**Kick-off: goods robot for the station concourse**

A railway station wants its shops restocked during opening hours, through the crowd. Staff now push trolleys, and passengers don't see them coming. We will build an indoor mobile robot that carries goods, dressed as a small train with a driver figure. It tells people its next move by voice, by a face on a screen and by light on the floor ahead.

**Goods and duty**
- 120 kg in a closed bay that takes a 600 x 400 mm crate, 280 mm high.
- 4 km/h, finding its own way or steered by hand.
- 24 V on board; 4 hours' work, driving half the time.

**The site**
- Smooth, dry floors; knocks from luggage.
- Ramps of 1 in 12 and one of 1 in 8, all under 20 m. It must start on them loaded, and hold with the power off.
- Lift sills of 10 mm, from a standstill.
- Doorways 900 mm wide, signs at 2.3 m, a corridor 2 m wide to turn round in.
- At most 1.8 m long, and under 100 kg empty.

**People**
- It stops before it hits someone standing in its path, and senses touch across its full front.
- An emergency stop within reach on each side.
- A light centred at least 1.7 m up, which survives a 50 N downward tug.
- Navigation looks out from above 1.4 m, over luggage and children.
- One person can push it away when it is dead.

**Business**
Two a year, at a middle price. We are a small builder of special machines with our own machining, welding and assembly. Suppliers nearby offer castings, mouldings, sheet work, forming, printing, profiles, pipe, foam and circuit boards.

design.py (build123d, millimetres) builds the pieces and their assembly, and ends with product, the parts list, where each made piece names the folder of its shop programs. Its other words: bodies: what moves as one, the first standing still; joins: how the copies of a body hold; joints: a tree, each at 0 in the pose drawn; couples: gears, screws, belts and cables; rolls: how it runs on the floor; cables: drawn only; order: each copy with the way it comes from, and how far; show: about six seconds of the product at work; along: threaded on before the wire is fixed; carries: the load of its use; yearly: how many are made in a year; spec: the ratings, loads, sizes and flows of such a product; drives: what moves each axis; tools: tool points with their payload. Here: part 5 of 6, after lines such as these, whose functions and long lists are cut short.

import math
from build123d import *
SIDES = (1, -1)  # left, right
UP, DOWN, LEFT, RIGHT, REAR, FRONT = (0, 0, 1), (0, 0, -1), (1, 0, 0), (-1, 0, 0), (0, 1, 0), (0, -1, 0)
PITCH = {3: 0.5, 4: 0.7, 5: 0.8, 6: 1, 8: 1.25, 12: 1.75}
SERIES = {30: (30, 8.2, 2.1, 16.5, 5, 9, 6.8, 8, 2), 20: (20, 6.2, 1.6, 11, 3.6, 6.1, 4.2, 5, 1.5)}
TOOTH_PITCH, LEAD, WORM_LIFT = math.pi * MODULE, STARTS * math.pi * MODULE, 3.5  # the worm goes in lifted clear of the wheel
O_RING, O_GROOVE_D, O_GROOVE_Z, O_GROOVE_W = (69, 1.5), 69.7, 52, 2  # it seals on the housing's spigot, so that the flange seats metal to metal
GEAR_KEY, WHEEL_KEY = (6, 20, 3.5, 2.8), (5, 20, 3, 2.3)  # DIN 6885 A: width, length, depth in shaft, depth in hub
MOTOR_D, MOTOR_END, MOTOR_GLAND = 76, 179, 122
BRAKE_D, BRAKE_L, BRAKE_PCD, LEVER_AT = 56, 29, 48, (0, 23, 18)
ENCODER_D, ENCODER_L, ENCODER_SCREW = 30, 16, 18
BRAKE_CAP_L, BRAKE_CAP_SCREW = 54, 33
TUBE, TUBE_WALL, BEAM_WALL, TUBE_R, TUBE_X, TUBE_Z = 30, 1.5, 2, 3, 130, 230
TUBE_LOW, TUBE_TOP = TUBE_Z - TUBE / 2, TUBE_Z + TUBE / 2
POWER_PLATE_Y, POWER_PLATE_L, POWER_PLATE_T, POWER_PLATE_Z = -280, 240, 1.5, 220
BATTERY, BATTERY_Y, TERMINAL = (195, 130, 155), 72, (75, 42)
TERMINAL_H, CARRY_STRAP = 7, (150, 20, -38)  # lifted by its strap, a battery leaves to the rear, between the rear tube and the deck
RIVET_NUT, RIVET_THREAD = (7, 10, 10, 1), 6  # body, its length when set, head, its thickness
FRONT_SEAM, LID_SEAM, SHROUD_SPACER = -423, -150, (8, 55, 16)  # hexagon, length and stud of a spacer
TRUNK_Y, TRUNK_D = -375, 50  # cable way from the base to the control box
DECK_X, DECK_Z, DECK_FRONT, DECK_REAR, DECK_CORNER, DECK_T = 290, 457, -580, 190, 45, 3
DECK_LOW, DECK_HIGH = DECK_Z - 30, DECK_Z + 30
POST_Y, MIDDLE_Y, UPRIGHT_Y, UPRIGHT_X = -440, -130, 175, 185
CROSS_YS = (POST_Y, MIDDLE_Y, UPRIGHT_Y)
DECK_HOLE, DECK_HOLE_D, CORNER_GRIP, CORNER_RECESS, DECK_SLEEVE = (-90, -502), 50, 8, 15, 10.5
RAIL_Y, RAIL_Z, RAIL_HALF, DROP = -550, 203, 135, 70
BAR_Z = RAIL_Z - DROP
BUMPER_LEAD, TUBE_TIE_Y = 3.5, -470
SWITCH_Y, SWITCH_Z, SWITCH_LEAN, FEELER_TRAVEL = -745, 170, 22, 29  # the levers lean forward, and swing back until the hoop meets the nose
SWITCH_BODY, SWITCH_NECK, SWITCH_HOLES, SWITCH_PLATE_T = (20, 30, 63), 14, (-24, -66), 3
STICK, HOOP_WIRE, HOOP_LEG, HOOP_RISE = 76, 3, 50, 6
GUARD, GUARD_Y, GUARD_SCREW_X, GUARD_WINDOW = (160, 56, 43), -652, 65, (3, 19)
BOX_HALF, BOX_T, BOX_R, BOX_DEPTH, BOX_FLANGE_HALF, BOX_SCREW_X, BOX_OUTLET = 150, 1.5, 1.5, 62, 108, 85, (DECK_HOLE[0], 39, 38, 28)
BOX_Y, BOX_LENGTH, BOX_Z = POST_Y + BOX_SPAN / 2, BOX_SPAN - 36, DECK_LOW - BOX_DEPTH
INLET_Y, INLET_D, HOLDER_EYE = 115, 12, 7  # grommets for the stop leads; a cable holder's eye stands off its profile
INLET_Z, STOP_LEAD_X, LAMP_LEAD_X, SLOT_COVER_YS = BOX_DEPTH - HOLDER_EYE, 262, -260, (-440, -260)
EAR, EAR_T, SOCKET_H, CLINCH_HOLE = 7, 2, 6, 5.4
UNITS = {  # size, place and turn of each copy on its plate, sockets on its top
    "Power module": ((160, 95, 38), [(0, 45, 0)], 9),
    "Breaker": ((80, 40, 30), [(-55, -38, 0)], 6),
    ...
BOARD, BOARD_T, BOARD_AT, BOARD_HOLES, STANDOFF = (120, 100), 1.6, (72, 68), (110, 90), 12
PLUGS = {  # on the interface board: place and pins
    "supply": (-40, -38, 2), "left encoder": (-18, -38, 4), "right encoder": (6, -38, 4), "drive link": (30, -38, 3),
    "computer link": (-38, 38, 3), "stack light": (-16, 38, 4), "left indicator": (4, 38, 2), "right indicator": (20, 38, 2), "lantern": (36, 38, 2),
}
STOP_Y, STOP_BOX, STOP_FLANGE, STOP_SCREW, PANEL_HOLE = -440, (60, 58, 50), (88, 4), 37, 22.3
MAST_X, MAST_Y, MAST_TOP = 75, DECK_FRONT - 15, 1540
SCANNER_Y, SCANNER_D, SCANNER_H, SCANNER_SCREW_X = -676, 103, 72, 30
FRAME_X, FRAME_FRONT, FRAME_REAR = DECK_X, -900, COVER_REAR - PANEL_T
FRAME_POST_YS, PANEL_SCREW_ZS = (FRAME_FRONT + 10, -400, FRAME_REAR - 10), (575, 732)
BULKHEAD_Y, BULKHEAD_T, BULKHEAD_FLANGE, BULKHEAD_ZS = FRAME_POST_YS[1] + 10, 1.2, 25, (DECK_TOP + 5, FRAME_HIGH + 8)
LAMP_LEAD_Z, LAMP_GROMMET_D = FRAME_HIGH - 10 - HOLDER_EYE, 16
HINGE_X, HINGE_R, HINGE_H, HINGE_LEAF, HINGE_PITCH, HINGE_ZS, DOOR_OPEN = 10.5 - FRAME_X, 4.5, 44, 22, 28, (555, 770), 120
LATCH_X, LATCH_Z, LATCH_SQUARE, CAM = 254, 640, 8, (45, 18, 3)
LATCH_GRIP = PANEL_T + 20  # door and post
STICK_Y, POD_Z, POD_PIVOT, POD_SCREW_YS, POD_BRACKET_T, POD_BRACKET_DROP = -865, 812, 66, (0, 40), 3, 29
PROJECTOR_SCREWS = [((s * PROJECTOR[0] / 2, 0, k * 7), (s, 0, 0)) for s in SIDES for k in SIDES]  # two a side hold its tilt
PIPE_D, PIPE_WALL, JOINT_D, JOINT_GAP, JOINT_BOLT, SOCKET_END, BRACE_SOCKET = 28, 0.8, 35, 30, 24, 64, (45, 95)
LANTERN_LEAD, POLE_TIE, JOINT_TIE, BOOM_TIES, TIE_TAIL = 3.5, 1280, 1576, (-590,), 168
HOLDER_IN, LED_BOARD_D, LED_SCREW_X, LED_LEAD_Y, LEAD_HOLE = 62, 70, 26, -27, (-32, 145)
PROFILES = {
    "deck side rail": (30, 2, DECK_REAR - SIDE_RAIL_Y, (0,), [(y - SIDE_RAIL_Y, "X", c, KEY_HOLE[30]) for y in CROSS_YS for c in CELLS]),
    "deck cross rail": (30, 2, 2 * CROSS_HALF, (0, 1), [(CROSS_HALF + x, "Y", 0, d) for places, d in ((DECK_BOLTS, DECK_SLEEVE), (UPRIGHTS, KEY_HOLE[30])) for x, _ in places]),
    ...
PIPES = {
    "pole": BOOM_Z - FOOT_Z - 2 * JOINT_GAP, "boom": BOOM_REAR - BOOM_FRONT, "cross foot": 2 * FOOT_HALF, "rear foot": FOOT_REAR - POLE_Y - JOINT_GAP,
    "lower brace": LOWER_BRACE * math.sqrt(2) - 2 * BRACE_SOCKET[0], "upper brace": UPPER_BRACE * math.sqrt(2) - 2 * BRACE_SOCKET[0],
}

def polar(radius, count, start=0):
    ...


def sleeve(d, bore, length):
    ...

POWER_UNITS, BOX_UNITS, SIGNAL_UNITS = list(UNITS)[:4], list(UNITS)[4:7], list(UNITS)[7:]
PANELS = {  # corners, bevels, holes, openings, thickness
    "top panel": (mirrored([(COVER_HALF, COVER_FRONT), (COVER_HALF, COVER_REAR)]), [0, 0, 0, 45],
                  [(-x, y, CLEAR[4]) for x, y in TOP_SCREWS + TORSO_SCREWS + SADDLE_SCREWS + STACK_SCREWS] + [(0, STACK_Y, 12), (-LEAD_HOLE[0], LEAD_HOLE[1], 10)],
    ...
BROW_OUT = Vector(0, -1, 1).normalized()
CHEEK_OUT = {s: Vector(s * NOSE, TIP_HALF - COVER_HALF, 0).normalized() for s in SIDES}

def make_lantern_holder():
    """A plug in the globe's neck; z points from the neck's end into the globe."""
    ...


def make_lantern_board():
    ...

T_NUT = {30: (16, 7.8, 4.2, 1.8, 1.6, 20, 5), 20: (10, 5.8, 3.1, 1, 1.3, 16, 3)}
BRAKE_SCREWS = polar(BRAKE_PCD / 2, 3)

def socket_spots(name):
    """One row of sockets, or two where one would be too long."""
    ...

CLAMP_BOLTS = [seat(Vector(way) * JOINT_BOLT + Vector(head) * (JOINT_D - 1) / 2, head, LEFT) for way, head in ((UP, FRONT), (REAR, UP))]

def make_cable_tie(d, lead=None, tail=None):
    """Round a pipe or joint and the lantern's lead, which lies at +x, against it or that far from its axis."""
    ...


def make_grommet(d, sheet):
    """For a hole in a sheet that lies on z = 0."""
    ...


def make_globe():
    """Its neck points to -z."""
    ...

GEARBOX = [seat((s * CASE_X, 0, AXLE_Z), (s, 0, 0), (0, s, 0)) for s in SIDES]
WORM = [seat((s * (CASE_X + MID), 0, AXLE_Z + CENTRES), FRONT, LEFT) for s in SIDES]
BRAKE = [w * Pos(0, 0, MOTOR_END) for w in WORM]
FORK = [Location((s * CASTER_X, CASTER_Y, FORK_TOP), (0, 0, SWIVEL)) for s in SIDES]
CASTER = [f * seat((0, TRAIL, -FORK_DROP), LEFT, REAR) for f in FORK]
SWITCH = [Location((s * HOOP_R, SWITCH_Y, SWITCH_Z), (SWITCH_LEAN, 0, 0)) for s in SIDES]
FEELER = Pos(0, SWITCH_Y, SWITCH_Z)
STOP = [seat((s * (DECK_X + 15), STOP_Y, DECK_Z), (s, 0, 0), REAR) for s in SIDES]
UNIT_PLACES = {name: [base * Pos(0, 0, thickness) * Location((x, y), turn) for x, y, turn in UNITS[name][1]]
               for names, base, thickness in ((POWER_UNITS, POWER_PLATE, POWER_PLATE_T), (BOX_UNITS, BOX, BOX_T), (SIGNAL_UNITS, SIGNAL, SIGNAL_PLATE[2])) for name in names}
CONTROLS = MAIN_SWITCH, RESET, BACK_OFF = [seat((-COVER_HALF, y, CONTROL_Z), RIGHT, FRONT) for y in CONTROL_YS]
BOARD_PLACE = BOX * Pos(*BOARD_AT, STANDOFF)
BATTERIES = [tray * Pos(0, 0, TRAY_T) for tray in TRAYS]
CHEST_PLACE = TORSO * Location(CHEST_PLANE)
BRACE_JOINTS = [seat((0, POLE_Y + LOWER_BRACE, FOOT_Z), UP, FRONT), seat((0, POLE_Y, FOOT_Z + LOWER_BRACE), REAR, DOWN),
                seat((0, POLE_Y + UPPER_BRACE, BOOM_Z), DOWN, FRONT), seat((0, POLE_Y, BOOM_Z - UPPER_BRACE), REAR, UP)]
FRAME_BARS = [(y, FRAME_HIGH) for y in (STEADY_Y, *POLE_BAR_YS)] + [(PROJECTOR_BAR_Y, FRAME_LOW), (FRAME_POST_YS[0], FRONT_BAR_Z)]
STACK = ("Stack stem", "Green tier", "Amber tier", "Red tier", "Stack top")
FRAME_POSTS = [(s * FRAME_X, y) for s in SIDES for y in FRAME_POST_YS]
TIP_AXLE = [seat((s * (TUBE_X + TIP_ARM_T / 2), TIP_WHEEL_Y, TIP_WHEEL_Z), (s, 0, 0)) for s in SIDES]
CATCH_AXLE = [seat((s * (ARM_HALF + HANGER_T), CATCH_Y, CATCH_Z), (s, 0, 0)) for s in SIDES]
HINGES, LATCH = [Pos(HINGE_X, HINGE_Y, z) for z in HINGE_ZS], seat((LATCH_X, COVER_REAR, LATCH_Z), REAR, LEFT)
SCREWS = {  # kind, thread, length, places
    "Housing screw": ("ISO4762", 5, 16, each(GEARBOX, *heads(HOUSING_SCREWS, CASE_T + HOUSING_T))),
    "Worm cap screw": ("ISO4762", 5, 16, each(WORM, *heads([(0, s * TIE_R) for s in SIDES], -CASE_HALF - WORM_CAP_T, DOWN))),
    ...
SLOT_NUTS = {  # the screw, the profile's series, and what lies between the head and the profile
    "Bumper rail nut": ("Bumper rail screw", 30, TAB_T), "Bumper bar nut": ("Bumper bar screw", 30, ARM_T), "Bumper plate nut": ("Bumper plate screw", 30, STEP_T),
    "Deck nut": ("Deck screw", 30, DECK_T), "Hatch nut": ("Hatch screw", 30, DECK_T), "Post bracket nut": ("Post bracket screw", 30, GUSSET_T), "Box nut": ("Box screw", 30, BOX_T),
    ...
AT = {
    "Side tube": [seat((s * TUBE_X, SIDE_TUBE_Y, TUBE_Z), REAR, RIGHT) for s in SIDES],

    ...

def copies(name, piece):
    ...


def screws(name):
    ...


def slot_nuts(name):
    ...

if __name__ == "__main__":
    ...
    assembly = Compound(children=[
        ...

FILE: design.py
        *copies("Cable tie", make_cable_tie(PIPE_D)),  # Cable tie
        *copies("Joint tie", make_cable_tie(JOINT_D)),  # Joint tie
        *copies("Holder tie", make_cable_tie(JOINT_D + 1, -LED_LEAD_Y, TIE_TAIL)),  # Holder tie
        *copies("Grommet", make_grommet(DECK_HOLE_D, DECK_T)),  # Grommet
        *copies("Trunk grommet", make_grommet(TRUNK_D, BOX_T)),  # Trunk grommet
        *copies("Lantern holder", make_lantern_holder()),  # Lantern holder
        *copies("Lantern board", make_lantern_board()),  # Lantern board
        *copies("Globe", make_globe()),  # Globe
        *copies("Deck sleeve", sleeve(DECK_SLEEVE + 0.08, 8.4, DECK_HIGH - DECK_LOW)),  # Deck sleeve
        *screws("Housing screw"),  # Housing screw
        *screws("Worm cap screw"),  # Worm cap screw
        *screws("Tie bolt"),  # Tie bolt
        *screws("Brake screw"),  # Brake screw
        *screws("Encoder screw"),  # Encoder screw
        *screws("Brake cap screw"),  # Brake cap screw
        *screws("Gearbox bolt"),  # Gearbox bolt
        *screws("Fender screw"),  # Fender screw
        *screws("Rim screw"),  # Rim screw
        *screws("Caster bolt"),  # Caster bolt
        *screws("Power unit screw"),  # Power unit screw
        *screws("Hand screw"),  # Hand screw
        *screws("Tray screw"),  # Tray screw
        *screws("Upright bolt"),  # Upright bolt
        *screws("Upright screw"),  # Upright screw
        *screws("Tip bolt"),  # Tip bolt
        *screws("Hanger bolt"),  # Hanger bolt
        *screws("Post bracket screw"),  # Post bracket screw
        *screws("Bumper rail screw"),  # Bumper rail screw
        *screws("Bumper post screw"),  # Bumper post screw
        *screws("Bumper arm screw"),  # Bumper arm screw
        *screws("Bumper bar screw"),  # Bumper bar screw
        *screws("Safety scanner screw"),  # Safety scanner screw
        *screws("Bumper plate screw"),  # Bumper plate screw
        *screws("Switch plate screw"),  # Switch plate screw
        *screws("Switch screw"),  # Switch screw
        *screws("Cross rail screw"),  # Cross rail screw
        *screws("Corner screw"),  # Corner screw
        *screws("Deck screw"),  # Deck screw
        *screws("Hatch screw"),  # Hatch screw
        *screws("Deck bolt"),  # Deck bolt
        *screws("Box screw"),  # Box screw
        *screws("Box unit screw"),  # Box unit screw
        *screws("Board screw"),  # Board screw
        *screws("Signal plate screw"),  # Signal plate screw
        *screws("Signal unit screw"),  # Signal unit screw
        *screws("Stop box screw"),  # Stop box screw
        *screws("Mast bolt"),  # Mast bolt
        *screws("Steady bolt"),  # Steady bolt
        *screws("Mast top screw"),  # Mast top screw
        *screws("Gusset screw"),  # Gusset screw
        *screws("Gusset top screw"),  # Gusset top screw
        *screws("Scanner screw"),  # Scanner screw
        *screws("Hood screw"),  # Hood screw
        *screws("Post screw"),  # Post screw
        *screws("Bar screw"),  # Bar screw
        *screws("Frame screw"),  # Frame screw
        *screws("Yoke screw"),  # Yoke screw
        *screws("Projector screw"),  # Projector screw
        *screws("Bracket screw"),  # Bracket screw
        *screws("Pod screw"),  # Pod screw
        *screws("Top screw"),  # Top screw
        *screws("Side screw"),  # Side screw
        *screws("Rear screw"),  # Rear screw
        *screws("Door screw"),  # Door screw
        *screws("Skin screw"),  # Skin screw
        *screws("Load bar screw"),  # Load bar screw
        *screws("Bulkhead screw"),  # Bulkhead screw
        *screws("Cam screw"),  # Cam screw
        *screws("Torso screw"),  # Torso screw
        *screws("Arm screw"),  # Arm screw
        *screws("Speaker screw"),  # Speaker screw
        *screws("Chest screw"),  # Chest screw
        *screws("Neck screw"),  # Neck screw
        *screws("Cap screw"),  # Cap screw
        *screws("Monitor screw"),  # Monitor screw
        *screws("Bezel screw"),  # Bezel screw
        *screws("Head screw"),  # Head screw
        *screws("Stack screw"),  # Stack screw
        *screws("Joint bolt"),  # Joint bolt
        *screws("Saddle screw"),  # Saddle screw
        *screws("Lantern board screw"),  # Lantern board screw
        *screws("Globe screw"),  # Globe screw
        *slot_nuts("Bumper rail nut"),  # Bumper rail nut
        *slot_nuts("Bumper bar nut"),  # Bumper bar nut
        *slot_nuts("Bumper plate nut"),  # Bumper plate nut
        *slot_nuts("Deck nut"),  # Deck nut
        *slot_nuts("Hatch nut"),  # Hatch nut
        *slot_nuts("Post bracket nut"),  # Post bracket nut
        *slot_nuts("Box nut"),  # Box nut
        *slot_nuts("Stop box nut"),  # Stop box nut
        *slot_nuts("Mast nut"),  # Mast nut
        *slot_nuts("Steady nut"),  # Steady nut
        *slot_nuts("Gusset nut"),  # Gusset nut
        *slot_nuts("Frame nut"),  # Frame nut
        *slot_nuts("Yoke nut"),  # Yoke nut
        *slot_nuts("Bracket nut"),  # Bracket nut
        *slot_nuts("Top nut"),  # Top nut
        *slot_nuts("Side nut"),  # Side nut
        *slot_nuts("Rear nut"),  # Rear nut
        *slot_nuts("Torso nut"),  # Torso nut
        *slot_nuts("Saddle nut"),  # Saddle nut
        *slot_nuts("Load bar nut"),  # Load bar nut
        *slot_nuts("Bulkhead nut"),  # Bulkhead nut
    ])


# ---------------------------------------------------------------- pieces

def made(material, finish, *names, **more):
    return {name: {"folder": name.lower().replace(" ", "_"), "material": material, "finish": finish, **more} for name in names}


def unit(bought, material, **parts):
    """A bought unit; each part has its finish, its grams and its threads."""
    return {name.replace("_", " "): {"bought": bought, "material": material, "finish": finish, "grams": grams, **({"threads": threads} if threads else {})}
            for name, (finish, grams, *threads) in parts.items()}


def thread(d, at, way, length, male=False, pitch=None):
    return {"male": male, "d": d, "pitch": pitch or PITCH[d], "from": list(at), "to": list(Vector(at) + Vector(way) * length)}


def screw_entry(name):
    kind, d, length, _ = SCREWS[name]
    names = {"flange": f"hex flange bolt M{d} x {length}, class 8.8, zinc plated, DIN 6921", "thumb": f"knurled thumb screw M{d} x {length}, head {4 * d} x {d + 1}"}
    if kind in names:
        return {"bought": names[kind], "material": "steel", "finish": "zinc steel" if kind == "flange" else "blackened steel", "threads": [thread(d, (0, 0, 0), DOWN, length, True)]}
    return {"bought": f"{kind} {'' if kind == 'TAPPING' else 'M'}{d}x{length}"}


def slot_nut_entry(name):
    screw, series, _ = SLOT_NUTS[name]
    d, (_, _, thick, _, neck, *_) = SCREWS[screw][1], T_NUT[series]
    return {"bought": f"slide-in T-nut with a sprung ball for profile {series}, slot {int(SERIES[series][1])}, M{d}, steel", "material": "steel", "finish": "zinc steel",
            "threads": [thread(d, (0, 0, neck), DOWN, neck + thick)]}


CLAMP_THREADS = [thread(6, (bolt * Pos(0, 0, -18)).position, -Plane(bolt).z_dir, 16) for bolt in CLAMP_BOLTS]
BARREL_THREAD = thread(22, (0, 0, 0), DOWN, 13, True, 1.5)
WHITE, IVORY, BLACK, GREY, SILVER = "#ecebe4 plastic", "#e6dcbc", "black plastic", "#b9bbb8 paint", "aluminium"
PIECES = {
    **made("mild steel S235", "black paint", "Side tube", "Caster beam", "Rear tube", "Deck post", "Post cap", "Head tube", "Motor plate", "Axle web", "Power plate", "Bumper tab",
           "Bumper hanger", "Tip arm"),
    **made("structural steel S355", "black paint", "Fork crown", "Fork leg", "Caster stem"),
    **made("aluminium 6061-T6", "black paint", "Gear case", "Axle housing", "Worm cap", "Scanner plate"),
    **made("aluminium 6061-T6", GREY, "Rim", "Rim ring", "Caster hub"),
    **made("aluminium 6061-T6", SILVER, "Deck plate", "Deck hatch", "Deck corner", "Worm spacer"),
    **made("alloy steel 42CrMo4", "steel", "Axle"),
    **made("stainless steel 303", "stainless steel", "Inner spacer", "Side spacer", "Swivel spacer", "Tip sleeve"),
    **made("aluminium 6063-T6", SILVER, *[name.capitalize() for name in PROFILES]),
    **made("aluminium 5052-H32", SILVER, "Bumper arm", "Bumper plate", "Switch plate", "Control box", "Signal plate", "Projector yoke", "Door frame", "Bulkhead"),
    **made("aluminium 5052-H32", "black paint", "Joystick bracket", "Battery tray", "Battery strap"),
    **made("spring steel", "black paint", "Feeler hoop"),
    **made("mild steel S235", f"{IVORY} paint", *[name.capitalize() for name in PIPES]),
    **made("ABS", WHITE, *[name.capitalize() for name in PANELS]),
    **made("foam", "#77787a foam", "Nose cushion"),  # bare foam, without a skin
    **made("PA12", BLACK, "Front shroud", "Middle shroud", "Battery lid", "Brake cap", "Scanner hood"),
    **made("PA12", "#5a1418 paint", "Fender"),
    **made("PA12", "#c9c8c0 plastic", "Stop box"),
    **made("PA12", WHITE, "Side cleat", "Brow cleat", "Hip cleat", "Tip cleat", "Crest cleat", "Torso", "Chest panel", "Left arm", "Right arm", "Head", "Bezel", "Cap", "Lantern holder"),
    **made("FR4", "green plastic", "Interface board"),
    **made("FR4", "white plastic", "Lantern board"),
    **{name: screw_entry(name) for name in SCREWS},
    **{name: slot_nut_entry(name) for name in SLOT_NUTS},
    **{f"{use} {ring} ring": {"bought": f"BEARING {size}"} for use, size in (("Axle", 6004), ("Swivel", 6003), ("Caster", 608)) for ring in ("inner", "outer")},
    **{f"{use} nut": {"bought": f"ISO10511 M{d}"} for use, d in (("Wheel", 12), ("Swivel", 12), ("Caster", 8), ("Stack", 4), ("Power unit", 4), ("Switch", 4),
                                                                ("Hanger", 8), ("Tip", 8), ("Door", 4))},
    **{f"{use} key": {"bought": f"parallel key DIN6885 A {w} x {w} x {length}, steel C45", "material": "steel", "finish": "steel"}
       for use, (w, length, *_) in (("Gear", GEAR_KEY), ("Wheel", WHEEL_KEY), ("Brake", (2, 8)))},
    "Wheel washer": {"bought": "ISO7089 M12"},
    "Tip washer": {"bought": "ISO7089 M8"},
    "Insert": {"bought": "INSERT M3x6"},
    "Clinch nut": {"bought": "CLINCH M4"},
    "Gland": {"bought": "GLAND M12"},
    "Housing seal": {"bought": f"ORING {O_RING[0]}x{O_RING[1]}"},
    **unit("sealed angular-contact ball bearing 7200 B, 10 x 30 x 9, 40 degrees", "steel", Worm_inner_ring=("steel", 9), Worm_outer_ring=("steel", 22)),
    **unit("shim ring 20 x 28 x 2, steel, DIN 988", "steel", Hub_ring=("steel", 4.7)),
    **unit("shim rings 30 x 42, steel, DIN 988, a pack of 0.5", "steel", Axle_shim=("steel", 2.6)),
    **unit("shim rings 22 x 30, steel, DIN 988, a pack of 0.5", "steel", Worm_shim=("steel", 1.3)),
    "Swivel circlip": {"bought": "bore circlip DIN 472 35 x 1.5, groove 37 x 1.6", "material": "spring steel", "finish": "blackened spring steel", "grams": 3.3, "flexible": True},
    **unit("thin panel nut M12x1.5, hexagon 15, 4.5 thick, nylon", "PA6", Gland_nut=(BLACK, 0.5, thread(12, (0, 0, 0), UP, 4.5, pitch=1.5))),
    **unit("steel rivet nut M5, flat head 10, knurled body 7, 10 long when set", "steel", Rivet_nut=("zinc steel", 2, thread(5, (0, 0, -RIVET_NUT[1]), UP, RIVET_THREAD))),
    **unit("split steel compression limiter for a 10.5 hole, bore 8.4, 60 long", "steel", Deck_sleeve=("zinc steel", 15)),
    **unit("small washer 13 x 20 x 2, ISO 7092", "steel", Swivel_washer=("zinc steel", 3)),
    **unit("hardened support ring 16 x 22 x 1.5, DIN 988", "steel", Thrust_ring=("steel", 2)),
    **unit("rotary shaft seal 20 x 35 x 7, type A, nbr", "rubber NBR", Shaft_seal=("black rubber", 10)),
    **unit("foam-filled tyre 260 x 70 for a split rim", "rubber", Tyre=("black rubber", 1000)),
    **unit("microcellular polyurethane tyre 190 x 48, grooved for a ribbed hub", "rubber", Caster_tyre=("black rubber", 380)),
    **unit("nylon anti-tip wheel 60 x 20, plain bore 12", "PA6", Tip_wheel=(BLACK, 60)),
    **unit("nylon catch wheel 60 x 20, plain bore 12", "PA6", Catch_wheel=(BLACK, 60)),
    **unit("worm shaft of a matched set, centre distance 40, three starts, case hardened to 58 HRC, flanks and journals ground", "case-hardening steel 16MnCr5", Worm=("steel", 80)),
    **unit("throated CuSn12 worm wheel of a matched set, centre distance 40, 66 teeth, 35 N m, bore 22 with keyway", "phosphor bronze", Worm_wheel=("bronze", 360)),
    **unit("push-in hub cap 44, TPE", "TPE", Hub_cap=("#b9bbb8 plastic", 8)),
    **unit("push-in dust cap 40, TPE", "TPE", Dust_cap=(BLACK, 5)),
    **unit("permanent-magnet DC motor 24 V 180 W, 3200 rpm, 76 x 125, two shaft ends", "steel", Armature=("steel", 750),
           Motor=("black paint", 1500, *[thread(4, (s * BRAKE_CAP_SCREW, 0, MOTOR_END), DOWN, 9) for s in SIDES], *[thread(3, (x, y, MOTOR_END), DOWN, 9) for x, y in BRAKE_SCREWS])),
    **unit("spring-applied brake 1 N m, 24 V 9 W, bore 8, 56 x 29, with hand release and its monitoring switch", "steel", Brake_disc=("steel", 30), Freewheel_lever=(BLACK, 15),
           Brake=("zinc steel", 300, *[thread(3, (0, s * ENCODER_SCREW, BRAKE_L), DOWN, 6) for s in SIDES])),
    **unit("incremental optical encoder kit 5 V, 100 lines, bore 8", "PC", Encoder=(BLACK, 12), Code_wheel=(SILVER, 4)),
    **unit("sealed lead-acid battery 12 V 33 Ah, group U1, flat M6 terminals, carrying strap", "ABS", Battery=("#2b2b2b plastic", 9000)),
    **unit("two-channel DC motor controller 24 V, 30 A peak a channel, two brake outputs, enable and speed-limit inputs", "aluminium", Power_module=("black paint", 550)),
    **unit("battery distribution box 24 V: 50 A circuit breaker, two 10 A fuses, minus bar", "PA6", Breaker=(BLACK, 120)),
    **unit("DC contactor 24 V coil, 80 A, with a mirror contact", "PA6", Contactor=(BLACK, 150)),
    **unit("force-guided relay module 24 V 1 W, 4 NO and 1 NC, with through terminals", "PA6", Brake_relay=(BLACK, 60)),
    **unit("fanless navigation computer 12 V 20 W", "aluminium", Navigation_computer=("black paint", 500)),
    **unit("configurable safety relay 24 V 6 W: 16 inputs, an 8k2 safety edge evaluator, a speed monitor for two encoders, monitored outputs", "PA6", Safety_relay=("yellow plastic", 340)),
    **unit("multibeam safety scanner 24 V 3 W, 150 degrees, switched protective fields to 1.1 m, warning field to 4 m, 65 ms, 160 x 56 x 43", "PC",
           Safety_scanner=(BLACK, 170, *[thread(5, (s * GUARD_SCREW_X, 0, 0), DOWN, 9) for s in SIDES])),
    **unit("DC-DC converter 24 V to 12 V 60 W with remote on and three switched, fused 24 V outlets", "aluminium", Main_converter=(SILVER, 130)),
    **unit("DC-DC converter 24 V to 12 V and 5 V 100 W, fused", "aluminium", Signal_converter=(SILVER, 160)),
    **unit("single-board computer in a case, 5 V 8 W, two video outputs", "aluminium", Signal_computer=("black paint", 130)),
    **unit("audio amplifier 12 V 5 W", "ABS", Amplifier=(BLACK, 50)),
    **unit("rubber safety edge 24 x 18, 24 V, with 8k2 end resistor", "rubber EPDM", Safety_edge=("black rubber", 190)),
    **unit("limit switch with a rod lever, 24 V, 1 NC, spring return, opens at 10 of 35 degrees", "zinc", Feeler_switch=("zinc steel", 90), Feeler_stick=("steel", 28)),
    **unit("emergency stop button 22 mm, 40 mm head, twist release", "PA6", Stop_head=("#b81d1d plastic", 14), Stop_button=(BLACK, 14, BARREL_THREAD)),
    **unit("panel key switch 22 mm, 2 positions, maintained, barrel with two flats", "PA6", Main_key=("chrome", 24), Main_switch=(BLACK, 12, BARREL_THREAD)),
    **unit("industrial push button 22 mm, momentary, flush", "PA6", Reset_cap=("blue plastic", 2.5), Reset_button=(BLACK, 12, BARREL_THREAD)),
    **unit("industrial push button 22 mm, momentary, flush, black", "PA6", Backoff_cap=(BLACK, 2.5), Backoff_button=(BLACK, 12, BARREL_THREAD)),
    **unit("clip-on contact blocks 24 V 10 A, 2 NC", "PA6", Stop_contacts=("grey plastic", 28)),
    **unit("clip-on contact block 24 V 10 A, 1 NO, for a selector", "PA6", Main_contacts=("grey plastic", 20)),
    **unit("clip-on contact block 24 V 10 A, 1 NO, for a button", "PA6", Reset_contacts=("grey plastic", 19)),
    **unit("clip-on contact blocks 24 V 10 A, 2 NO, for a button", "PA6", Backoff_contacts=("grey plastic", 28)),
    **unit("panel socket 22 mm with three female contacts, 24 V 10 A, for the charger", "PA6", Charging_socket=(BLACK, 15, BARREL_THREAD)),
    **unit("ring nut M22x1.5, 5 thick", "PA6", Panel_nut=("grey plastic", 2.5, thread(22, (0, 0, 0), UP, 5, pitch=1.5))),
    **unit("open rubber grommet for a 12 hole in 1.5 mm sheet, bore 6", "rubber", Inlet_grommet=("black rubber", 1)),
    **unit("rubber edge strip for 1.5 mm sheet, cut to length", "rubber", Edge_strip=("black rubber", 2)),
    **unit("snap-in cover strip for slot 8, cut to length", "PVC", Slot_cover=(BLACK, 12)),
    **unit("friction hinge 44 x 42 for slot 6 and a 3 mm panel, 0.5 N m, with a stop at 120 degrees", "PA6-GF30", Post_leaf=(BLACK, 14), Door_leaf=(BLACK, 7)),
    **unit("quarter-turn latch 22 with a T-handle and a detent at each end", "PA6-GF30", Door_latch=(BLACK, 10, BARREL_THREAD),
           Door_handle=(BLACK, 30, thread(5, (0, 0, -LATCH_GRIP - CAM[2]), UP, 12))),
    **unit("steel cam 45 x 18 x 3 with a square of 8, for a quarter-turn latch", "steel", Latch_cam=("zinc steel", 18)),
    **unit("latch ring nut M22x1.5, 5 thick", "PA6", Latch_nut=(BLACK, 2, thread(22, (0, 0, 0), UP, 5, pitch=1.5))),
    **unit("die-cast corner bracket 42 x 42 for profile 30", "aluminium", Post_bracket=("black paint", 26)),
    **unit("twist-in cable holder for slot 6", "PA6", Frame_cable_holder=(BLACK, 2)),
    **unit("twist-in cable holder for slot 8", "PA6", Deck_cable_holder=(BLACK, 2)),
    **unit("black nylon cable tie 3.6 wide, trimmed", "PA6", Tube_tie=(BLACK, 1)),
    **unit("self-adhesive rubber pad 20 x 18 x 4.2", "rubber", Saddle_pad=("black rubber", 2)),
    **unit("signal lamp 22 mm, LED, 24 V 0.5 W, amber", "PC", Indicator=("#d9821a plastic", 17, BARREL_THREAD)),
    **unit("mounting ring M22x1.5, 6 thick", "PA6", Stop_nut=(BLACK, 2, thread(22, (0, 0, 0), UP, 6, pitch=1.5))),
    **unit("mounting ring M22x1.5, 5 thick", "PA6", Indicator_nut=(BLACK, 2, thread(22, (0, 0, 0), UP, 5, pitch=1.5))),
    **unit("3D laser scanner, 16 lines, 12 V 8 W, 103 x 72", "aluminium", Scanner=("black paint", 830, *[thread(5, (s * SCANNER_SCREW_X, 0, 0), UP, 9) for s in SIDES])),
    **unit("wheelchair joystick module 24 V 2 W with keypad, spring centred", "ABS", Joystick=("black rubber", 25), Keypad=("#a9adb0 plastic", 10),
           Joystick_pod=(BLACK, 350, *[thread(5, (0, y, 0), UP, 10) for y in POD_SCREW_YS])),
    **unit("LED projector 12 V 40 W with its own fan", "ABS", Projector=(BLACK, 450, *[thread(5, at, -Vector(way), 9) for at, way in PROJECTOR_SCREWS])),
    **unit("open-frame 10 inch monitor 5 V 6 W, USB-C", "ABS", Monitor=(BLACK, 300), Screen=("#6d8794 plastic", 100)),
    **unit("loudspeaker 8 ohm 5 W in a square frame of 52", "steel", Speaker=("blackened steel", 90)),
    **unit("LED stack light 24 V 3 W, three tiers, pole mount", "PC", Stack_stem=(WHITE, 110), Green_tier=("#2f8f5b plastic", 25), Amber_tier=("#d08a14 plastic", 25),
           Red_tier=("#a51f1a plastic", 25), Stack_top=(WHITE, 8)),
    **unit("opal acrylic globe 300 with a 90 neck", "acrylic", Globe=("#3c9bf5 plastic", 500)),
    **unit("die-cast corner bracket 28 x 28 for profile 30", "aluminium", Gusset=("black paint", 15)),
    **unit("end cap for profile 30 x 60", "PA6", End_cap=(BLACK, 6)),
    **unit("metal corner joint for 28 mm pipe, three ways", "steel", Foot_joint=("black paint", 210, *CLAMP_THREADS)),
    **unit("metal tee joint for 28 mm pipe", "steel", Tee_joint=("black paint", 110, CLAMP_THREADS[0])),
    **unit("plastic 45 degree joint for 28 mm pipe", "ASA", Brace_joint=(f"{IVORY} plastic", 45)),
    **unit("plastic foot cap for 28 mm pipe", "ASA", Foot_cap=(BLACK, 12)),
    **unit("end cap for 28 mm pipe", "ASA", Pipe_cap=(f"{IVORY} plastic", 12)),
    **unit("nylon cable tie 3.6 wide, trimmed", "PA6", Cable_tie=(WHITE, 1)),
    **unit("long nylon cable tie 3.6 wide, trimmed", "PA6", Joint_tie=(WHITE, 1)),
    **unit("nylon cable tie 300 x 3.6, with its tail", "PA6", Holder_tie=(WHITE, 1)),
    **unit("open rubber grommet for a 50 hole in 3 mm sheet", "rubber", Grommet=("black rubber", 6)),
    **unit("open rubber grommet for a 50 hole in 1.5 mm sheet", "rubber", Trunk_grommet=("black rubber", 5)),
    **unit("open rubber grommet for a 16 hole in 1.2 mm sheet, bore 10", "rubber", Bulkhead_grommet=("black rubber", 1)),
    **unit("two-hole saddle clip for 28 mm pipe", "steel", Saddle=("zinc steel", 30)),
    **unit("steel hexagon spacer M5 x 55 with a 16 mm stud, 8 across flats", "steel",
           Shroud_spacer=("zinc steel", 24, thread(5, (0, 0, 0), DOWN, SHROUD_SPACER[2], True), thread(5, (0, 0, SHROUD_SPACER[1]), DOWN, 13))),
    **unit("soft self-adhesive foam strip 100 x 25 x 6", "foam", Battery_pad=("black foam", 2)),
    **unit("soft self-adhesive foam strip 100 x 15 x 2", "foam", Tray_pad=("black foam", 0.3)),
    **{f"{use} standoff": {"bought": f"STANDOFF M{d}x{STANDOFF}"} for use, d in (("Board", 3), ("Signal", 4))},
}


# ---------------------------------------------------------------- bodies, joins and joints

def every(*names):
    return [f"{name}-{k + 1}" for name in names for k in range(len(AT[name]))]


def half(k, *names):
    """The copies on the left (0) or on the right (1)."""
    return [copy for name in names for copy in every(name)[k * len(AT[name]) // 2:(k + 1) * len(AT[name]) // 2]]


def place_of(copy):
    name, number = copy.rsplit("-", 1)
    return AT[name][int(number) - 1]


def point(place, at=(0, 0, 0)):
    return [round(v, 3) for v in (place * Pos(*at)).position]


def heading(place, way=UP):
    return [round(v, 5) + 0 for v in (place * Pos(*way)).position - place.position]


def pairs(first, second, how):
    """Joins the copies of two pieces in their order; the rarer piece serves several."""
    a, b = every(first), every(second)
    count = max(len(a), len(b))
    return [[a[k * len(a) // count], b[k * len(b) // count], how] for k in range(count)]


HANDS = list(enumerate(("left", "right")))
MOVING = {
    "wheel": ("Axle", "Gear key", "Wheel key", "Worm wheel", "Hub ring", "Axle inner ring", "Rim", "Rim ring", "Rim screw", "Tyre", "Thrust ring", "Wheel washer", "Wheel nut", "Hub cap"),
    "rotor": ("Worm", "Worm inner ring", "Armature", "Brake key", "Brake disc", "Code wheel"),
    "caster": ("Fork crown", "Fork leg", "Caster stem", "Swivel inner ring", "Swivel spacer", "Swivel washer", "Swivel nut", "Caster bolt", "Caster nut", "Inner spacer", "Side spacer", "Caster inner ring"),
    "caster wheel": ("Caster hub", "Caster tyre", "Caster outer ring"),
    "tip wheel": ("Tip wheel",),
    "catch wheel": ("Catch wheel",),
    "stop": ("Stop head",),
    "freewheel": ("Freewheel lever",),
}
BODIES = {"chassis": every("Caster beam"), **{f"{hand} {body}": half(k, *names) for k, hand in HANDS for body, names in MOVING.items()},
          "feeler": every("Feeler stick", "Feeler hoop"), "joystick": every("Joystick"), "main key": every("Main key"), "reset": every("Reset cap"), "backoff": every("Backoff cap"),
          "door": every("Rear panel", "Door frame", "Load bar", "Load bar screw", "Load bar nut", "Skin screw", "Door leaf", "Door screw", "Door nut", "Door latch", "Latch nut"),
          "latch": every("Door handle", "Latch cam", "Cam screw")}
# The drive tyres are clamped by their rings, inserts are set hot, standoffs and clinch nuts are clinched, and the safety edge slides in on a tight foot
JOINED = {
    "weld": [("Side tube", "Caster beam"), ("Side tube", "Rear tube"), ("Head tube", "Caster beam"), ("Deck post", "Side tube"), ("Post cap", "Deck post"),
             ("Motor plate", "Side tube"), ("Axle web", "Motor plate"), ("Axle web", "Side tube"), ("Power plate", "Side tube"), ("Bumper tab", "Caster beam"), ("Caster stem", "Fork crown"),
             ("Fork leg", "Fork crown"), ("Bumper hanger", "Caster beam"), ("Tip arm", "Side tube"), ("Tip arm", "Rear tube")],
    "press": [("Axle inner ring", "Axle"), ("Worm wheel", "Axle"), ("Worm inner ring", "Worm"), ("Shaft seal", "Axle housing"),
              ("Swivel outer ring", "Head tube"), ("Caster outer ring", "Caster hub"), ("Tyre", "Rim"), ("Caster tyre", "Caster hub"), ("Hub cap", "Rim"),
              ("Dust cap", "Head tube"), ("Code wheel", "Armature"), ("End cap", "Deck side rail"), ("Safety edge", "Bumper bar"), ("Insert", "Head"),
              ("Board standoff", "Control box"), ("Signal standoff", "Deck plate")],
    "snap": [("Slot cover", "Deck side rail")],
    "crimp": [("Feeler stick", "Feeler hoop")],
    "clamp": [("Foot joint", "Cross foot"), ("Foot joint", "Rear foot"), ("Foot joint", "Pole"), ("Tee joint", "Pole"), ("Tee joint", "Boom"),
              ("Stop contacts", "Stop button"), ("Main contacts", "Main switch"), ("Reset contacts", "Reset button"), ("Backoff contacts", "Backoff button")],
    "glue": [("Brow", "Top panel"), ("Tip plate", "Brow"), ("Nose cushion", "Tip plate"), ("Brow cleat", "Brow"), ("Brow cleat", "Top panel"), ("Hip cleat", "Brow"),
             ("Tip cleat", "Tip plate"), ("Crest cleat", "Tip plate"), ("Crest cleat", "Brow"),
             ("Battery pad", "Battery strap"), ("Tray pad", "Battery tray"), ("Saddle pad", "Top panel"), ("Foot cap", "Cross foot"), ("Lantern holder", "Boom")],
}
JOINS = [join for how, names in JOINED.items() for a, b in names for join in pairs(a, b, how)]
for k, hand in HANDS:
    side_name, cheek_name = f"{hand.capitalize()} side panel-1", f"{hand.capitalize()} cheek-1"
    JOINS += [[a, b, "press"] for a, b in zip(half(k, "Axle outer ring"), half(k, "Gear case", "Axle housing"))]
    JOINS += [[side_name, other, "glue"] for other in ("Top panel-1", cheek_name, *half(k, "Side cleat"))]
    JOINS += [[cheek_name, other, "glue"] for other in ("Brow-1", "Tip plate-1", *half(k, "Side cleat", "Hip cleat", "Tip cleat"))]
JOINS += [[joint, f"{name}-1", "glue"] for joint, *names in zip(every("Brace joint"), ("Rear foot", "Pole", "Boom", "Pole"), 2 * ["Lower brace"] + 2 * ["Upper brace"]) for name in names]
JOINS += [[nut, tube, "crimp"] for nut, tube in zip(every("Rivet nut"), 2 * every("Caster beam") + 6 * every("Side tube"))]  # upset behind the wall
JOINS += [[tube, "Deck cross rail-1", "press"] for tube in every("Deck sleeve")]
# The cable holders wedge in their slots by a quarter turn
JOINS += [[holder, bar, "press"] for holder, bar in zip(every("Frame cable holder"), every("Frame bar")[1:])]
JOINS += [[holder, rail, "press"] for holder, rail in zip(every("Deck cable holder"), every("Deck cross rail")[1:])]
JOINS += [[tie, tube, "tie"] for tie, tube in zip(every("Tube tie"), every("Side tube"))]
JOINS += [[nut, sheet, "press"] for k, sheet in enumerate(every("Control box", "Signal plate")) for nut in half(k, "Clinch nut")]
JOINS += [[f"{below}-1", f"{above}-1", "press"] for below, above in zip(STACK, STACK[1:])]  # the tiers lock by bayonets
JOINS += [[tie, held, "tie"] for tie, held in zip(every("Holder tie", "Joint tie", "Cable tie"), ["Lantern holder-1", "Brace joint-4", "Pole-1"] + len(BOOM_TIES) * ["Boom-1"])]
JOINS += [[a, b, "glue"] for a, b in zip(every("Pipe cap"), every("Rear foot", "Boom"))]


def joint(name, kind, on, place, way, **more):
    return {"name": name, "type": kind, "on": on, "moves": name, "at": point(place), "axis": list(way), **more}


JOINTS = [
    # Under holds_by stand the two parts of a bought unit, for the spring or latch inside it
    joint("feeler", "hinge", "chassis", FEELER, LEFT, range=[-FEELER_TRAVEL, 0], holds_by=["Feeler switch-1", "Feeler stick-1"]),
    joint("main key", "hinge", "chassis", MAIN_SWITCH, RIGHT, range=[-90, 0], holds_by=["Main switch-1", "Main key-1"]),
    joint("reset", "slide", "chassis", RESET, LEFT, range=[0, 4], holds_by=["Reset button-1", "Reset cap-1"]),
    joint("backoff", "slide", "chassis", BACK_OFF, LEFT, range=[0, 4], holds_by=["Backoff button-1", "Backoff cap-1"]),
    joint("joystick", "ball", "chassis", place_of("Joystick-1"), UP, range=[-15, 15], holds_by=["Joystick pod-1", "Joystick-1"]),
    joint("door", "hinge", "chassis", HINGES[0], UP, range=[0, DOOR_OPEN], after={"latch": 90}, holds_by=["Post leaf-1", "Door leaf-1"]),
    joint("latch", "hinge", "door", LATCH, FRONT, range=[0, 90], holds_by=["Door latch-1", "Door handle-1"]),
]
for k, hand in HANDS:
    JOINTS += [
        joint(f"{hand} wheel", "hinge", "chassis", AT["Tyre"][k], LEFT),
        joint(f"{hand} rotor", "hinge", "chassis", WORM[k], FRONT),
        joint(f"{hand} caster", "hinge", "chassis", FORK[k], UP),
        joint(f"{hand} caster wheel", "hinge", f"{hand} caster", CASTER[k], heading(CASTER[k])),
        joint(f"{hand} tip wheel", "hinge", "chassis", TIP_AXLE[k], LEFT),
        joint(f"{hand} catch wheel", "hinge", "chassis", CATCH_AXLE[k], LEFT),
        joint(f"{hand} stop", "slide", "chassis", AT["Stop head"][k], heading(STOP[k], DOWN), range=[0, 5], holds_by=half(k, "Stop button", "Stop head")),
        joint(f"{hand} freewheel", "hinge", "chassis", AT["Freewheel lever"][k], LEFT, range=[0, 12], holds_by=half(k, "Brake", "Freewheel lever")),
    ]


# ---------------------------------------------------------------- order of assembly

def put(names, way=UP, travel=80):
    """Pieces, copies or groups (@) that come in a straight line."""
    names = [names] if isinstance(names, str) else names
    return [{"put": [copy for name in names for copy in (every(name) if name in AT else [name])], "from": list(way), "travel": travel}]


def inserted(parts, travel, way=UP):
    """Each copy comes in along an axis of its own; those that come the same way share a step."""
    ways = {}
    for copy in parts:
        ways.setdefault(tuple(heading(place_of(copy), way)), []).append(copy)
    return [step for direction, alike in ways.items() for step in put(alike, direction, travel)]


def screwed(*names, k=None):
    return [step for name in names for step in inserted(every(name) if k is None else half(k, name), SCREWS[name][2] + 2)]


def round_corner(parts, *moves):
    return [{"put": parts, "path": [list(Vector(way) * length) for way, length in moves]}]


def dropped_in(*names):
    """Cable holders drop into their slot and turn a quarter."""
    return [{**inserted([copy], 10)[0], "turn": {"at": point(place_of(copy)), "axis": heading(place_of(copy)), "angle": 90}} for copy in every(*names)]


def group(name, *steps, way=UP, travel=80):
    """Built aside, then put in as one."""
    return [{"group": name, "steps": [step for some in steps for step in some]}, *put(f"@{name}", way, travel)]

def drive_steps(k, hand):
    out, inward = heading(GEARBOX[k]), heading(GEARBOX[k], DOWN)
    mine = lambda *names: half(k, *names)
    axle_bearings, worm_bearings = (list(zip(mine(f"{use} inner ring"), mine(f"{use} outer ring"))) for use in ("Axle", "Worm"))
    return [
        *group(f"{hand} gearmotor",
               put(mine("Gear case")), put(mine("Axle shim")[0], out, 60),
               group(f"{hand} axle", put(mine("Axle")), inserted(mine("Gear key"), 12), put(mine("Worm wheel"), inward, 45), put(mine("Hub ring"), inward, 20),
                     put(axle_bearings[0], inward, 20), put(axle_bearings[1], out, 90), way=out, travel=60),
               group(f"{hand} housing", put(mine("Axle housing")), put(mine("Shaft seal"), inward, 40), put(mine("Axle shim")[1], inward, 40), put(mine("Housing seal"), inward, 10),
                     way=out, travel=100), screwed("Housing screw", k=k),
               round_corner(mine("Worm"), (UP, WORM_LIFT), (FRONT, 110)),
               *[put(bearing, way, 35) + put(spacer, way, 25) for bearing, spacer, way in zip(worm_bearings, mine("Worm spacer"), (FRONT, REAR))], put(mine("Worm shim"), REAR, 10),
               put(mine("Worm cap"), REAR, 10), screwed("Worm cap screw", k=k), put(mine("Motor", "Armature"), FRONT, 20), screwed("Tie bolt", k=k),
               inserted(mine("Brake key"), 40), put(mine("Brake", "Brake disc", "Freewheel lever"), FRONT, 50), screwed("Brake screw", k=k),
               put(mine("Encoder", "Code wheel"), FRONT, 20), screwed("Encoder screw", k=k), put(mine("Brake cap"), FRONT, 60), screwed("Brake cap screw", k=k),
               put(mine("Fender")), screwed("Fender screw", k=k), put(mine("Thrust ring"), out, 50), inserted(mine("Wheel key"), 12), way=out, travel=60),
        *screwed("Gearbox bolt", k=k),
        *group(f"{hand} drive wheel", put(mine("Rim")), put(mine("Tyre"), inward), put(mine("Rim ring"), inward, 20), screwed("Rim screw", k=k), way=out),
        *put(mine("Wheel washer"), out, 25), *put(mine("Wheel nut"), out, 25), *put(mine("Hub cap"), out, 25),
    ]


def caster_steps(k, hand):
    out, back = heading(CASTER[k]), heading(CASTER[k], DOWN)
    mine = lambda *names: half(k, *names)
    wheel_bearings, swivel_bearings = (list(zip(mine(f"{use} inner ring"), mine(f"{use} outer ring"))) for use in ("Caster", "Swivel"))
    return [
        *put(swivel_bearings[1], DOWN, 50), *put(mine("Swivel circlip"), DOWN, 40), *put(mine("Swivel spacer"), DOWN, 40), *put(swivel_bearings[0], DOWN, 20),
        *group(f"{hand} fork",
               put(mine("Fork crown")), put(mine("Caster stem"), UP, 10), put(mine("Fork leg"), DOWN, 20),
               group(f"{hand} front wheel", put(mine("Caster hub")), put(wheel_bearings[0], out, 15), put(mine("Inner spacer"), back, 40), put(wheel_bearings[1], back, 15),
                     put(mine("Caster tyre"), out, 50), put(mine("Side spacer")[:1], out, 15), put(mine("Side spacer")[1:], back, 15), way=DOWN, travel=130),
               screwed("Caster bolt", k=k), put(mine("Caster nut"), back, 20), way=DOWN),
        *put(mine("Swivel washer"), UP, 25), *put(mine("Swivel nut"), UP, 25), *put(mine("Dust cap"), UP, 15),
    ]


def slid_in(rail):
    """The sprung nuts of a profile go into its slots, each from the nearer end."""
    series, cells, length, *_ = PROFILES[rail.rsplit("-", 1)[0].lower()]
    inside = lambda at: abs(at.X) < series / 2 and abs(at.Y) < cells * series / 2 and 0 < at.Z < length
    places = {nut: (place_of(rail).inverse() * place_of(nut)).position for nut in every(*SLOT_NUTS)}
    ends = [([nut for nut, at in places.items() if inside(at) and (at.Z > length / 2) == (way == UP)], way) for way in (UP, DOWN)]
    return [step for nuts, way in ends if nuts for step in put(nuts, heading(place_of(rail), way), length / 2 + series)]


def rail_with_nuts(rail, way=UP):
    return group(f"{rail.lower()} with nuts", put(rail), slid_in(rail), way=way)


def rail_with_screws(name, k, screw, way, travel, *first):
    """A profile with its nuts, and with screws in its ends, whose heads slide along the slots of its neighbours."""
    count, rail = len(AT[screw]) // len(AT[name]), f"{name}-{k + 1}"
    return group(f"{name.lower()} {k + 1}", put(rail), slid_in(rail), *first, inserted(every(screw)[k * count:(k + 1) * count], SCREWS[screw][2] + 2), way=way, travel=travel)


def frame_steps():
    """Posts, bars and bulkhead slide in from the rear ends of the four rails, the foremost first; the front posts come with their bar."""
    count, from_rear = len(FRAME_POST_YS), lambda y: FRAME_REAR - y + 30
    posts = [(y, rail_with_screws("Frame post", k, "Post screw", REAR, from_rear(y))) for k, (_, y) in enumerate(FRAME_POSTS) if k % count]
    bars = [(y, rail_with_screws("Frame bar", k, "Bar screw", REAR, from_rear(y))) for k, (y, _) in enumerate(FRAME_BARS[:-1])]
    bulkhead = (BULKHEAD_Y, put("Bulkhead", REAR, from_rear(BULKHEAD_Y)))
    return [
        *put(["Lower frame rail", "Upper frame rail"]), *[step for rail in every("Upper frame rail") for step in slid_in(rail)],
        *group("front portal", *[rail_with_screws("Frame post", k, "Post screw", UP, 80) for k in (0, count)],
               rail_with_screws("Frame bar", len(bars), "Bar screw", UP, 40), way=REAR, travel=from_rear(FRAME_FRONT)),
        *[step for _, steps in sorted([*posts, *bars, bulkhead], key=lambda entry: entry[0]) for step in steps],
    ]


def stop_steps(k, hand):
    return group(f"{hand} stop box", put(half(k, "Stop box")), inserted(half(k, "Gland"), 15), inserted(half(k, "Gland nut"), 7),
                 put(half(k, "Stop button", "Stop head"), heading(STOP[k]), 50), inserted(half(k, "Stop nut"), 55), inserted(half(k, "Stop contacts"), 40, DOWN),
                 way=heading(STOP[k]), travel=20)


BRACE_WAYS = [heading(place, (1, 0, 1)) for place in BRACE_JOINTS]
ORDER = [
    *put("Caster beam"), *put("Head tube"), *put("Side tube", REAR), *put("Rear tube", REAR), *put("Deck post"), *put("Post cap"), *put("Axle web", DOWN),
    *inserted(every("Motor plate"), 20),
    *put("Power plate"), *put("Bumper tab", FRONT), *put(["Bumper hanger", "Tip arm"], DOWN),
    *[step for name in ("Tip sleeve", "Tip wheel", "Catch wheel", "Tip washer") for step in inserted(every(name), 30)], *screwed("Tip bolt"), *inserted(every("Tip nut"), 20),
    *[step for k, hand in HANDS for step in drive_steps(k, hand) + caster_steps(k, hand)],
    *put("Rivet nut", UP, 20), *put("Battery tray", UP, 200), *screwed("Tray screw"), *inserted(every("Tray pad"), 10, DOWN), *put("Battery-1", UP, 200), *put("Battery-2", UP, 200),
    *group("straps", put("Battery strap"), put("Battery pad", DOWN, 10)), *put("Shroud spacer", UP, 20),
    *put(POWER_UNITS), *screwed("Power unit screw"), *inserted(every("Power unit nut"), 15),
    *group("bumper",
           put("Bumper rail"), rail_with_screws("Bumper post", 0, "Bumper post screw", LEFT, 180), slid_in("Bumper rail-1"),
           put("Post bracket", FRONT), screwed("Post bracket screw"), put("Bumper arm", DOWN), screwed("Bumper arm screw"),
           put("Safety scanner", DOWN), screwed("Safety scanner screw"),
           group("bumper front", put("Bumper bar"), put("Safety edge", LEFT, 600), slid_in("Bumper bar-1"), put("Bumper plate"),
                 screwed("Bumper plate screw"), put("Switch plate"), screwed("Switch plate screw"), put(["Feeler switch", "Feeler stick"], REAR), screwed("Switch screw"),
                 inserted(every("Switch nut"), 15), inserted(every("Feeler hoop"), HOOP_LEG + 5, FRONT)),
           screwed("Bumper bar screw"), way=FRONT, travel=130),
    *screwed("Bumper rail screw", "Hanger bolt"), *inserted(every("Hanger nut"), 20),
    *group("deck",
           put("Deck side rail"), *map(slid_in, every("Deck side rail")),
           *[rail_with_screws("Deck cross rail", k, "Cross rail screw", REAR, 660) for k in range(len(CROSS_YS) - 1)],
           rail_with_screws("Deck cross rail", len(CROSS_YS) - 1, "Cross rail screw", REAR, 60,
                            *[rail_with_screws("Upright", k, "Upright screw", (s, 0, 0), 120) for k, s in enumerate(SIDES)]),
           put("Deck corner", FRONT), rail_with_nuts("Deck front rail-1"), screwed("Corner screw"), put("End cap", REAR, 20),
           dropped_in("Deck cable holder"), put("Deck sleeve", UP, 65),
           group("deck top", put("Deck plate"), put("Signal standoff", DOWN, 20)), screwed("Deck screw"), put("Grommet", UP, 10),
           group("controls", put("Control box"), put(half(0, "Clinch nut"), DOWN, 10), put("Trunk grommet", DOWN, 10), inserted(every("Inlet grommet", "Edge strip"), 10),
                 inserted(every("Charging socket"), 30), inserted(every("Panel nut")[-1:], 30),
                 put(BOX_UNITS, UP, 130), screwed("Box unit screw"), put("Board standoff", DOWN, 20), put("Interface board", UP, 130),
                 screwed("Board screw"), way=DOWN, travel=130),
           screwed("Box screw"), *[stop_steps(k, hand) for k, hand in HANDS], screwed("Stop box screw")),
    *screwed("Deck bolt", "Upright bolt"), *put("Slot cover", DOWN, 10),
    *group("signals", put("Signal plate"), put(half(1, "Clinch nut"), DOWN, 10), put(SIGNAL_UNITS), screwed("Signal unit screw")), *screwed("Signal plate screw"),
    *[step for mast in every("Mast post") for step in rail_with_nuts(mast, FRONT)], *screwed("Mast bolt"),
    *group("cover frame",
           frame_steps(), screwed("Bulkhead screw"), inserted(every("Bulkhead grommet"), 10), dropped_in("Frame cable holder"),
           put("Projector yoke"), screwed("Yoke screw"), put("Projector"), screwed("Projector screw"), travel=1100),
    *[round_corner(half(k, "Frame screw"), (UP, 35), (way, 120))[0] for k, way in enumerate((LEFT, RIGHT))], *screwed("Steady bolt"),
    group("hand control", put("Joystick bracket"), put(["Joystick pod", "Joystick", "Keypad"]), screwed("Pod screw"))[0],
    *round_corner(["@hand control"], (UP, 20), (FRONT, 80)), *screwed("Bracket screw"),
    # Every lead is laid and plugged in at the control box before its hatch is shut
    *round_corner(every("Deck hatch"), (UP, DECK_T + 0.5), (REAR, 700)), *screwed("Hatch screw"),
    *group("door",
           put("Rear panel"), put("Door frame", FRONT), put(["Post leaf", "Door leaf"], REAR, 20), screwed("Door screw", "Skin screw"), inserted(every("Door nut"), 15),
           rail_with_nuts("Load bar-1", FRONT), screwed("Load bar screw"),
           put(["Door latch", "Door handle"], REAR, 40), put("Latch nut", FRONT, 30), way=REAR),
    *screwed("Rear screw"), *put("Latch cam", FRONT, 10), *screwed("Cam screw"),
    *group("cover",
           put("Top panel"), put(["Left side panel", "Right side panel"], DOWN), put("Brow", BROW_OUT),
           *[put(f"{hand.capitalize()} cheek", CHEEK_OUT[SIDES[k]]) for k, hand in HANDS], put("Tip plate", FRONT),
           inserted(every("Side cleat", "Brow cleat", "Hip cleat", "Tip cleat", "Crest cleat"), 30, RIGHT), put("Nose cushion", FRONT),
           put(STACK), screwed("Stack screw"), inserted(every("Stack nut"), 15), travel=1100),
    *screwed("Top screw", "Side screw"), *inserted(every("Indicator"), 50),
    *[round_corner(half(k, "Indicator nut"), (way, 60), (DOWN, 520))[0] for k, way in enumerate((RIGHT, LEFT))],
    *put(["Main switch", "Main key", "Reset button", "Reset cap", "Backoff button", "Backoff cap"], RIGHT, 20),
    *[round_corner(parts, (LEFT, 70), (DOWN, 400), (RIGHT, 250))[0] for parts in (every("Panel nut")[:-1], every("Main contacts", "Reset contacts", "Backoff contacts"))],
    *group("figure body",
           put("Torso"), put(["Left arm", "Right arm"], FRONT), screwed("Arm screw"),
           group("chest", put("Chest panel"), inserted(every("Speaker"), 20, DOWN), screwed("Speaker screw"), way=heading(CHEST_PLACE), travel=60), screwed("Chest screw"), travel=720),
    *screwed("Torso screw"),
    *group("figure head",
           put("Head"), inserted(every("Insert"), 10), put("Cap"), screwed("Cap screw"),
           group("face", put("Bezel"), put(["Monitor", "Screen"], REAR, 30), screwed("Monitor screw"), way=FRONT), screwed("Bezel screw", "Head screw"), travel=550),
    *screwed("Neck screw"),
    *inserted(every("Gusset"), 20), *screwed("Gusset screw"),
    *group("scanner head", put("Scanner plate"), put("Scanner"), screwed("Scanner screw"), put("Scanner hood", UP, 100), screwed("Hood screw")),
    *screwed("Mast top screw"), *round_corner(every("Gusset top screw"), (DOWN, 35), (FRONT, 200)),
    *put("Saddle pad", UP, 10),
    *group("lantern pole",
           put("Foot joint"), put("Cross foot", LEFT, 280), inserted(every("Foot cap"), 30), put("Rear foot", REAR),
           *[step for k, name in enumerate(("Lower brace", "Upper brace")) for step in (
               group(f"{name.lower()} and joints", put(name), put(f"Brace joint-{2 * k + 1}", BRACE_WAYS[2 * k + 1]), put(f"Brace joint-{2 * k + 2}", BRACE_WAYS[2 * k]),
                     way=(REAR, UP)[k], travel=(200, 380)[k]),
               put(("Pole", "Tee joint")[k], UP, (300, 60)[k]))],
           put("Boom", FRONT, 1300), screwed("Joint bolt"), inserted(every("Pipe cap"), 30),
           group("lantern", put("Lantern holder"), put("Lantern board", FRONT), screwed("Lantern board screw"), put("Globe", FRONT), screwed("Globe screw"), way=FRONT)),
    *round_corner(every("Saddle"), (UP, 45), (LEFT, 350)), *screwed("Saddle screw"), {"put": every("Cable tie", "Joint tie", "Holder tie", "Tube tie"), "in_place": "tied"},
    *round_corner(every("Middle shroud"), (UP, 30), (REAR, 650)), *round_corner(every("Front shroud"), (UP, 30), (FRONT, 200)),
    *round_corner(every("Battery lid"), (UP, 30), (REAR, 350)), *screwed("Hand screw"),
]


# ---------------------------------------------------------------- cables

def cable(d, colour, *points):
    """Straight runs between the points, with bends of 3.6 diameters' radius."""
    corners = [Vector(p) for p in points]
    ways = [(b - a).normalized() for a, b in zip(corners, corners[1:])]
    stops = [(corners[0], ways[0])]
    for corner, before, after in zip(corners[1:], ways, ways[1:]):
        reach = max(3.6 * d * math.tan(math.radians(before.get_angle(after)) / 2), d)
        stops += [(corner - before * reach, before), (corner + after * reach, after)]
    stops.append((corners[-1], ways[-1]))
    return {"d": d, "finish": f"{colour} rubber", "through": [["chassis", [round(v, 2) for v in at], [round(v, 4) for v in way]] for at, way in stops]}


def rise(at, z):
    return [at, (at[0], at[1], z)]


def socket(name, k, z, copy=0):
    """Up out of a unit's socket to the height z."""
    return rise(point(UNIT_PLACES[name][copy], (*socket_spots(name)[k], UNITS[name][0][2] + SOCKET_H)), z)


def plug(name, z):
    return rise(point(BOARD_PLACE, (*PLUGS[name][:2], BOARD_T)), z)


def post(k, s, z):
    return rise(point(BATTERIES[k], (s * TERMINAL[0] * SIDES[k], TERMINAL[1], BATTERY[2] + TERMINAL_H)), z)


def trunk(k, low, high):
    """From the base up into the control box."""
    x, y = [*polar(16, 9), *polar(7, 5)][k]
    return rise((x, TRUNK_Y + y, low), high)


def forward(k, inside, above):
    """Three rows of four, out through the control box's front wall and up through the deck."""
    row, x = k // 4 - 1, BOX_OUTLET[0] + 6 * (k % 4) - 9
    y, z = BOX_Y - 100 - 10 * row, BOX_Z + BOX_OUTLET[1] + 6 * row
    return [(x, y, inside), (x, y, z), *rise((x, DECK_HOLE[1] + 10 * row, z), above)]


def to_relay(k, low, high, relay_socket):
    """Up the trunk and into the safety relay."""
    return [*trunk(k, low, high), *socket("Safety relay", relay_socket, high)[::-1]]


def motor_leads(k, s):
    """They rise between the front battery and the power plate; the encoder's passes through the safety relay's speed monitor."""
    gland, brake, encoder = point(WORM[k], (0, -MOTOR_D / 2 - 8, MOTOR_GLAND)), point(BRAKE[k], (0, -BRAKE_D / 2, 18)), point(BRAKE[k], (-8, -12, BRAKE_L + 10))
    edge, front, relay, z = s * 109, TRUNK_Y - 36, socket("Brake relay", (3, 1)[k], 274), (467, 436)[k]
    return [
        cable(8, "black", *rise(gland, 93), *rise((s * 96, RISER_Y, 93), 298), *socket("Power module", (8, 0)[k], 298)[::-1]),
        cable(4, "black", *rise(brake, 113), (edge, brake[1], 113), *rise((edge, RISER_Y + 4, 113), 274), (edge, front, 274), (relay[0][0], front, 274), *relay[::-1]),
        cable(3, "black", *socket("Power module", (7, 1)[k], 298), *socket("Brake relay", (4, 2)[k], 298)[::-1]),
        cable(3.5, "black", *rise(encoder, 120), (edge, encoder[1], 120), *rise((edge, RISER_Y - 4, 120), 266), (edge, front, 266),
              *to_relay((7, 10)[k], 266, (478, 437)[k], (17, 4)[k])),
        cable(3.5, "black", *socket("Safety relay", (2, 12)[k], z), *plug(f"{HANDS[k][1]} encoder", z)[::-1]),
    ]


def feeler_lead(k, s, *end):
    """From a feeler switch over the bumper arm, up round the end of the rail, and tied under the side tube."""
    rail, under, gland = s * (RAIL_HALF + 8), TUBE_LOW - BUMPER_LEAD / 2, point(SWITCH[k], (-s * SWITCH_BODY[0] / 2, 0, sum(SWITCH_HOLES) / 2))
    return cable(BUMPER_LEAD, "black", gland, (s * 200, *gland[1:]), (s * 60, RAIL_Y - 50, BAR_Z - 11), (rail, RAIL_Y - 22, RAIL_Z - 7), (rail, RAIL_Y + 30, RAIL_Z),
                 (s * TUBE_X, TUBE_TIE_Y - 12, under), (s * TUBE_X, POST_Y + 10, under), *rise((s * 30, POST_Y + 10, under), 258), *end)


def stop_lead(s, *loop, relay_socket, z):
    """Back in the covered slot under the side rail, and into the control box's side."""
    x, slot, y = s * (DECK_X + 15 + STOP_BOX[2] / 2), DECK_LOW + 5.5, BOX_Y + INLET_Y
    in_slot = [(s * DECK_X, v + k * run, w) for v, k in zip(SLOT_COVER_YS, (-1, 1)) for run, w in ((45, STOP_LEAD_Z), (15, slot))[::-k]]
    return cable(4, "black", (x, STOP_Y - 10, DECK_Z), *rise((x, STOP_Y - 72, DECK_Z), STOP_LEAD_Z), (s * DECK_X, STOP_Y - 72, STOP_LEAD_Z), *in_slot,
                 *loop, (s * (STOP_LEAD_X - 2.5), y, STOP_LEAD_Z), *rise((s * 130, y, STOP_LEAD_Z), z), *socket("Safety relay", relay_socket, z)[::-1])


def panel_lead(place, depth, z, *way):
    return cable(3, "black", point(place, (0, 0, -depth)), *rise(point(place, (0, 0, -depth - 15)), z), *way)


def control_lead(place, depth, k, inside, above, name, unit_socket):
    """From the side panel down through the deck and into the control box."""
    return panel_lead(place, depth, above, *forward(k, inside, above)[::-1], *socket(name, unit_socket, inside)[::-1])


def lamp_way(k, inside, above, x):
    """Up ahead of the bulkhead, and back through its grommet and the holders under the cover's top."""
    return [*forward(k, inside, above), *rise((LAMP_LEAD_X + x, -500 + 2 * x, above), LAMP_LEAD_Z)]


LEAD_OFF, JOINT_OFF = (PIPE_D + LANTERN_LEAD) / 2, (JOINT_D + LANTERN_LEAD) / 2  # the lantern's lead beside a pipe and beside a joint
SLOT_X, SCANNER_LEAD_Z, STOP_LEAD_Z, RISER_Y = MAST_X - 9.7, MAST_TOP + 24.5, DECK_LOW - HOLDER_EYE, POWER_PLATE_Y + POWER_PLATE_L / 2 + 9
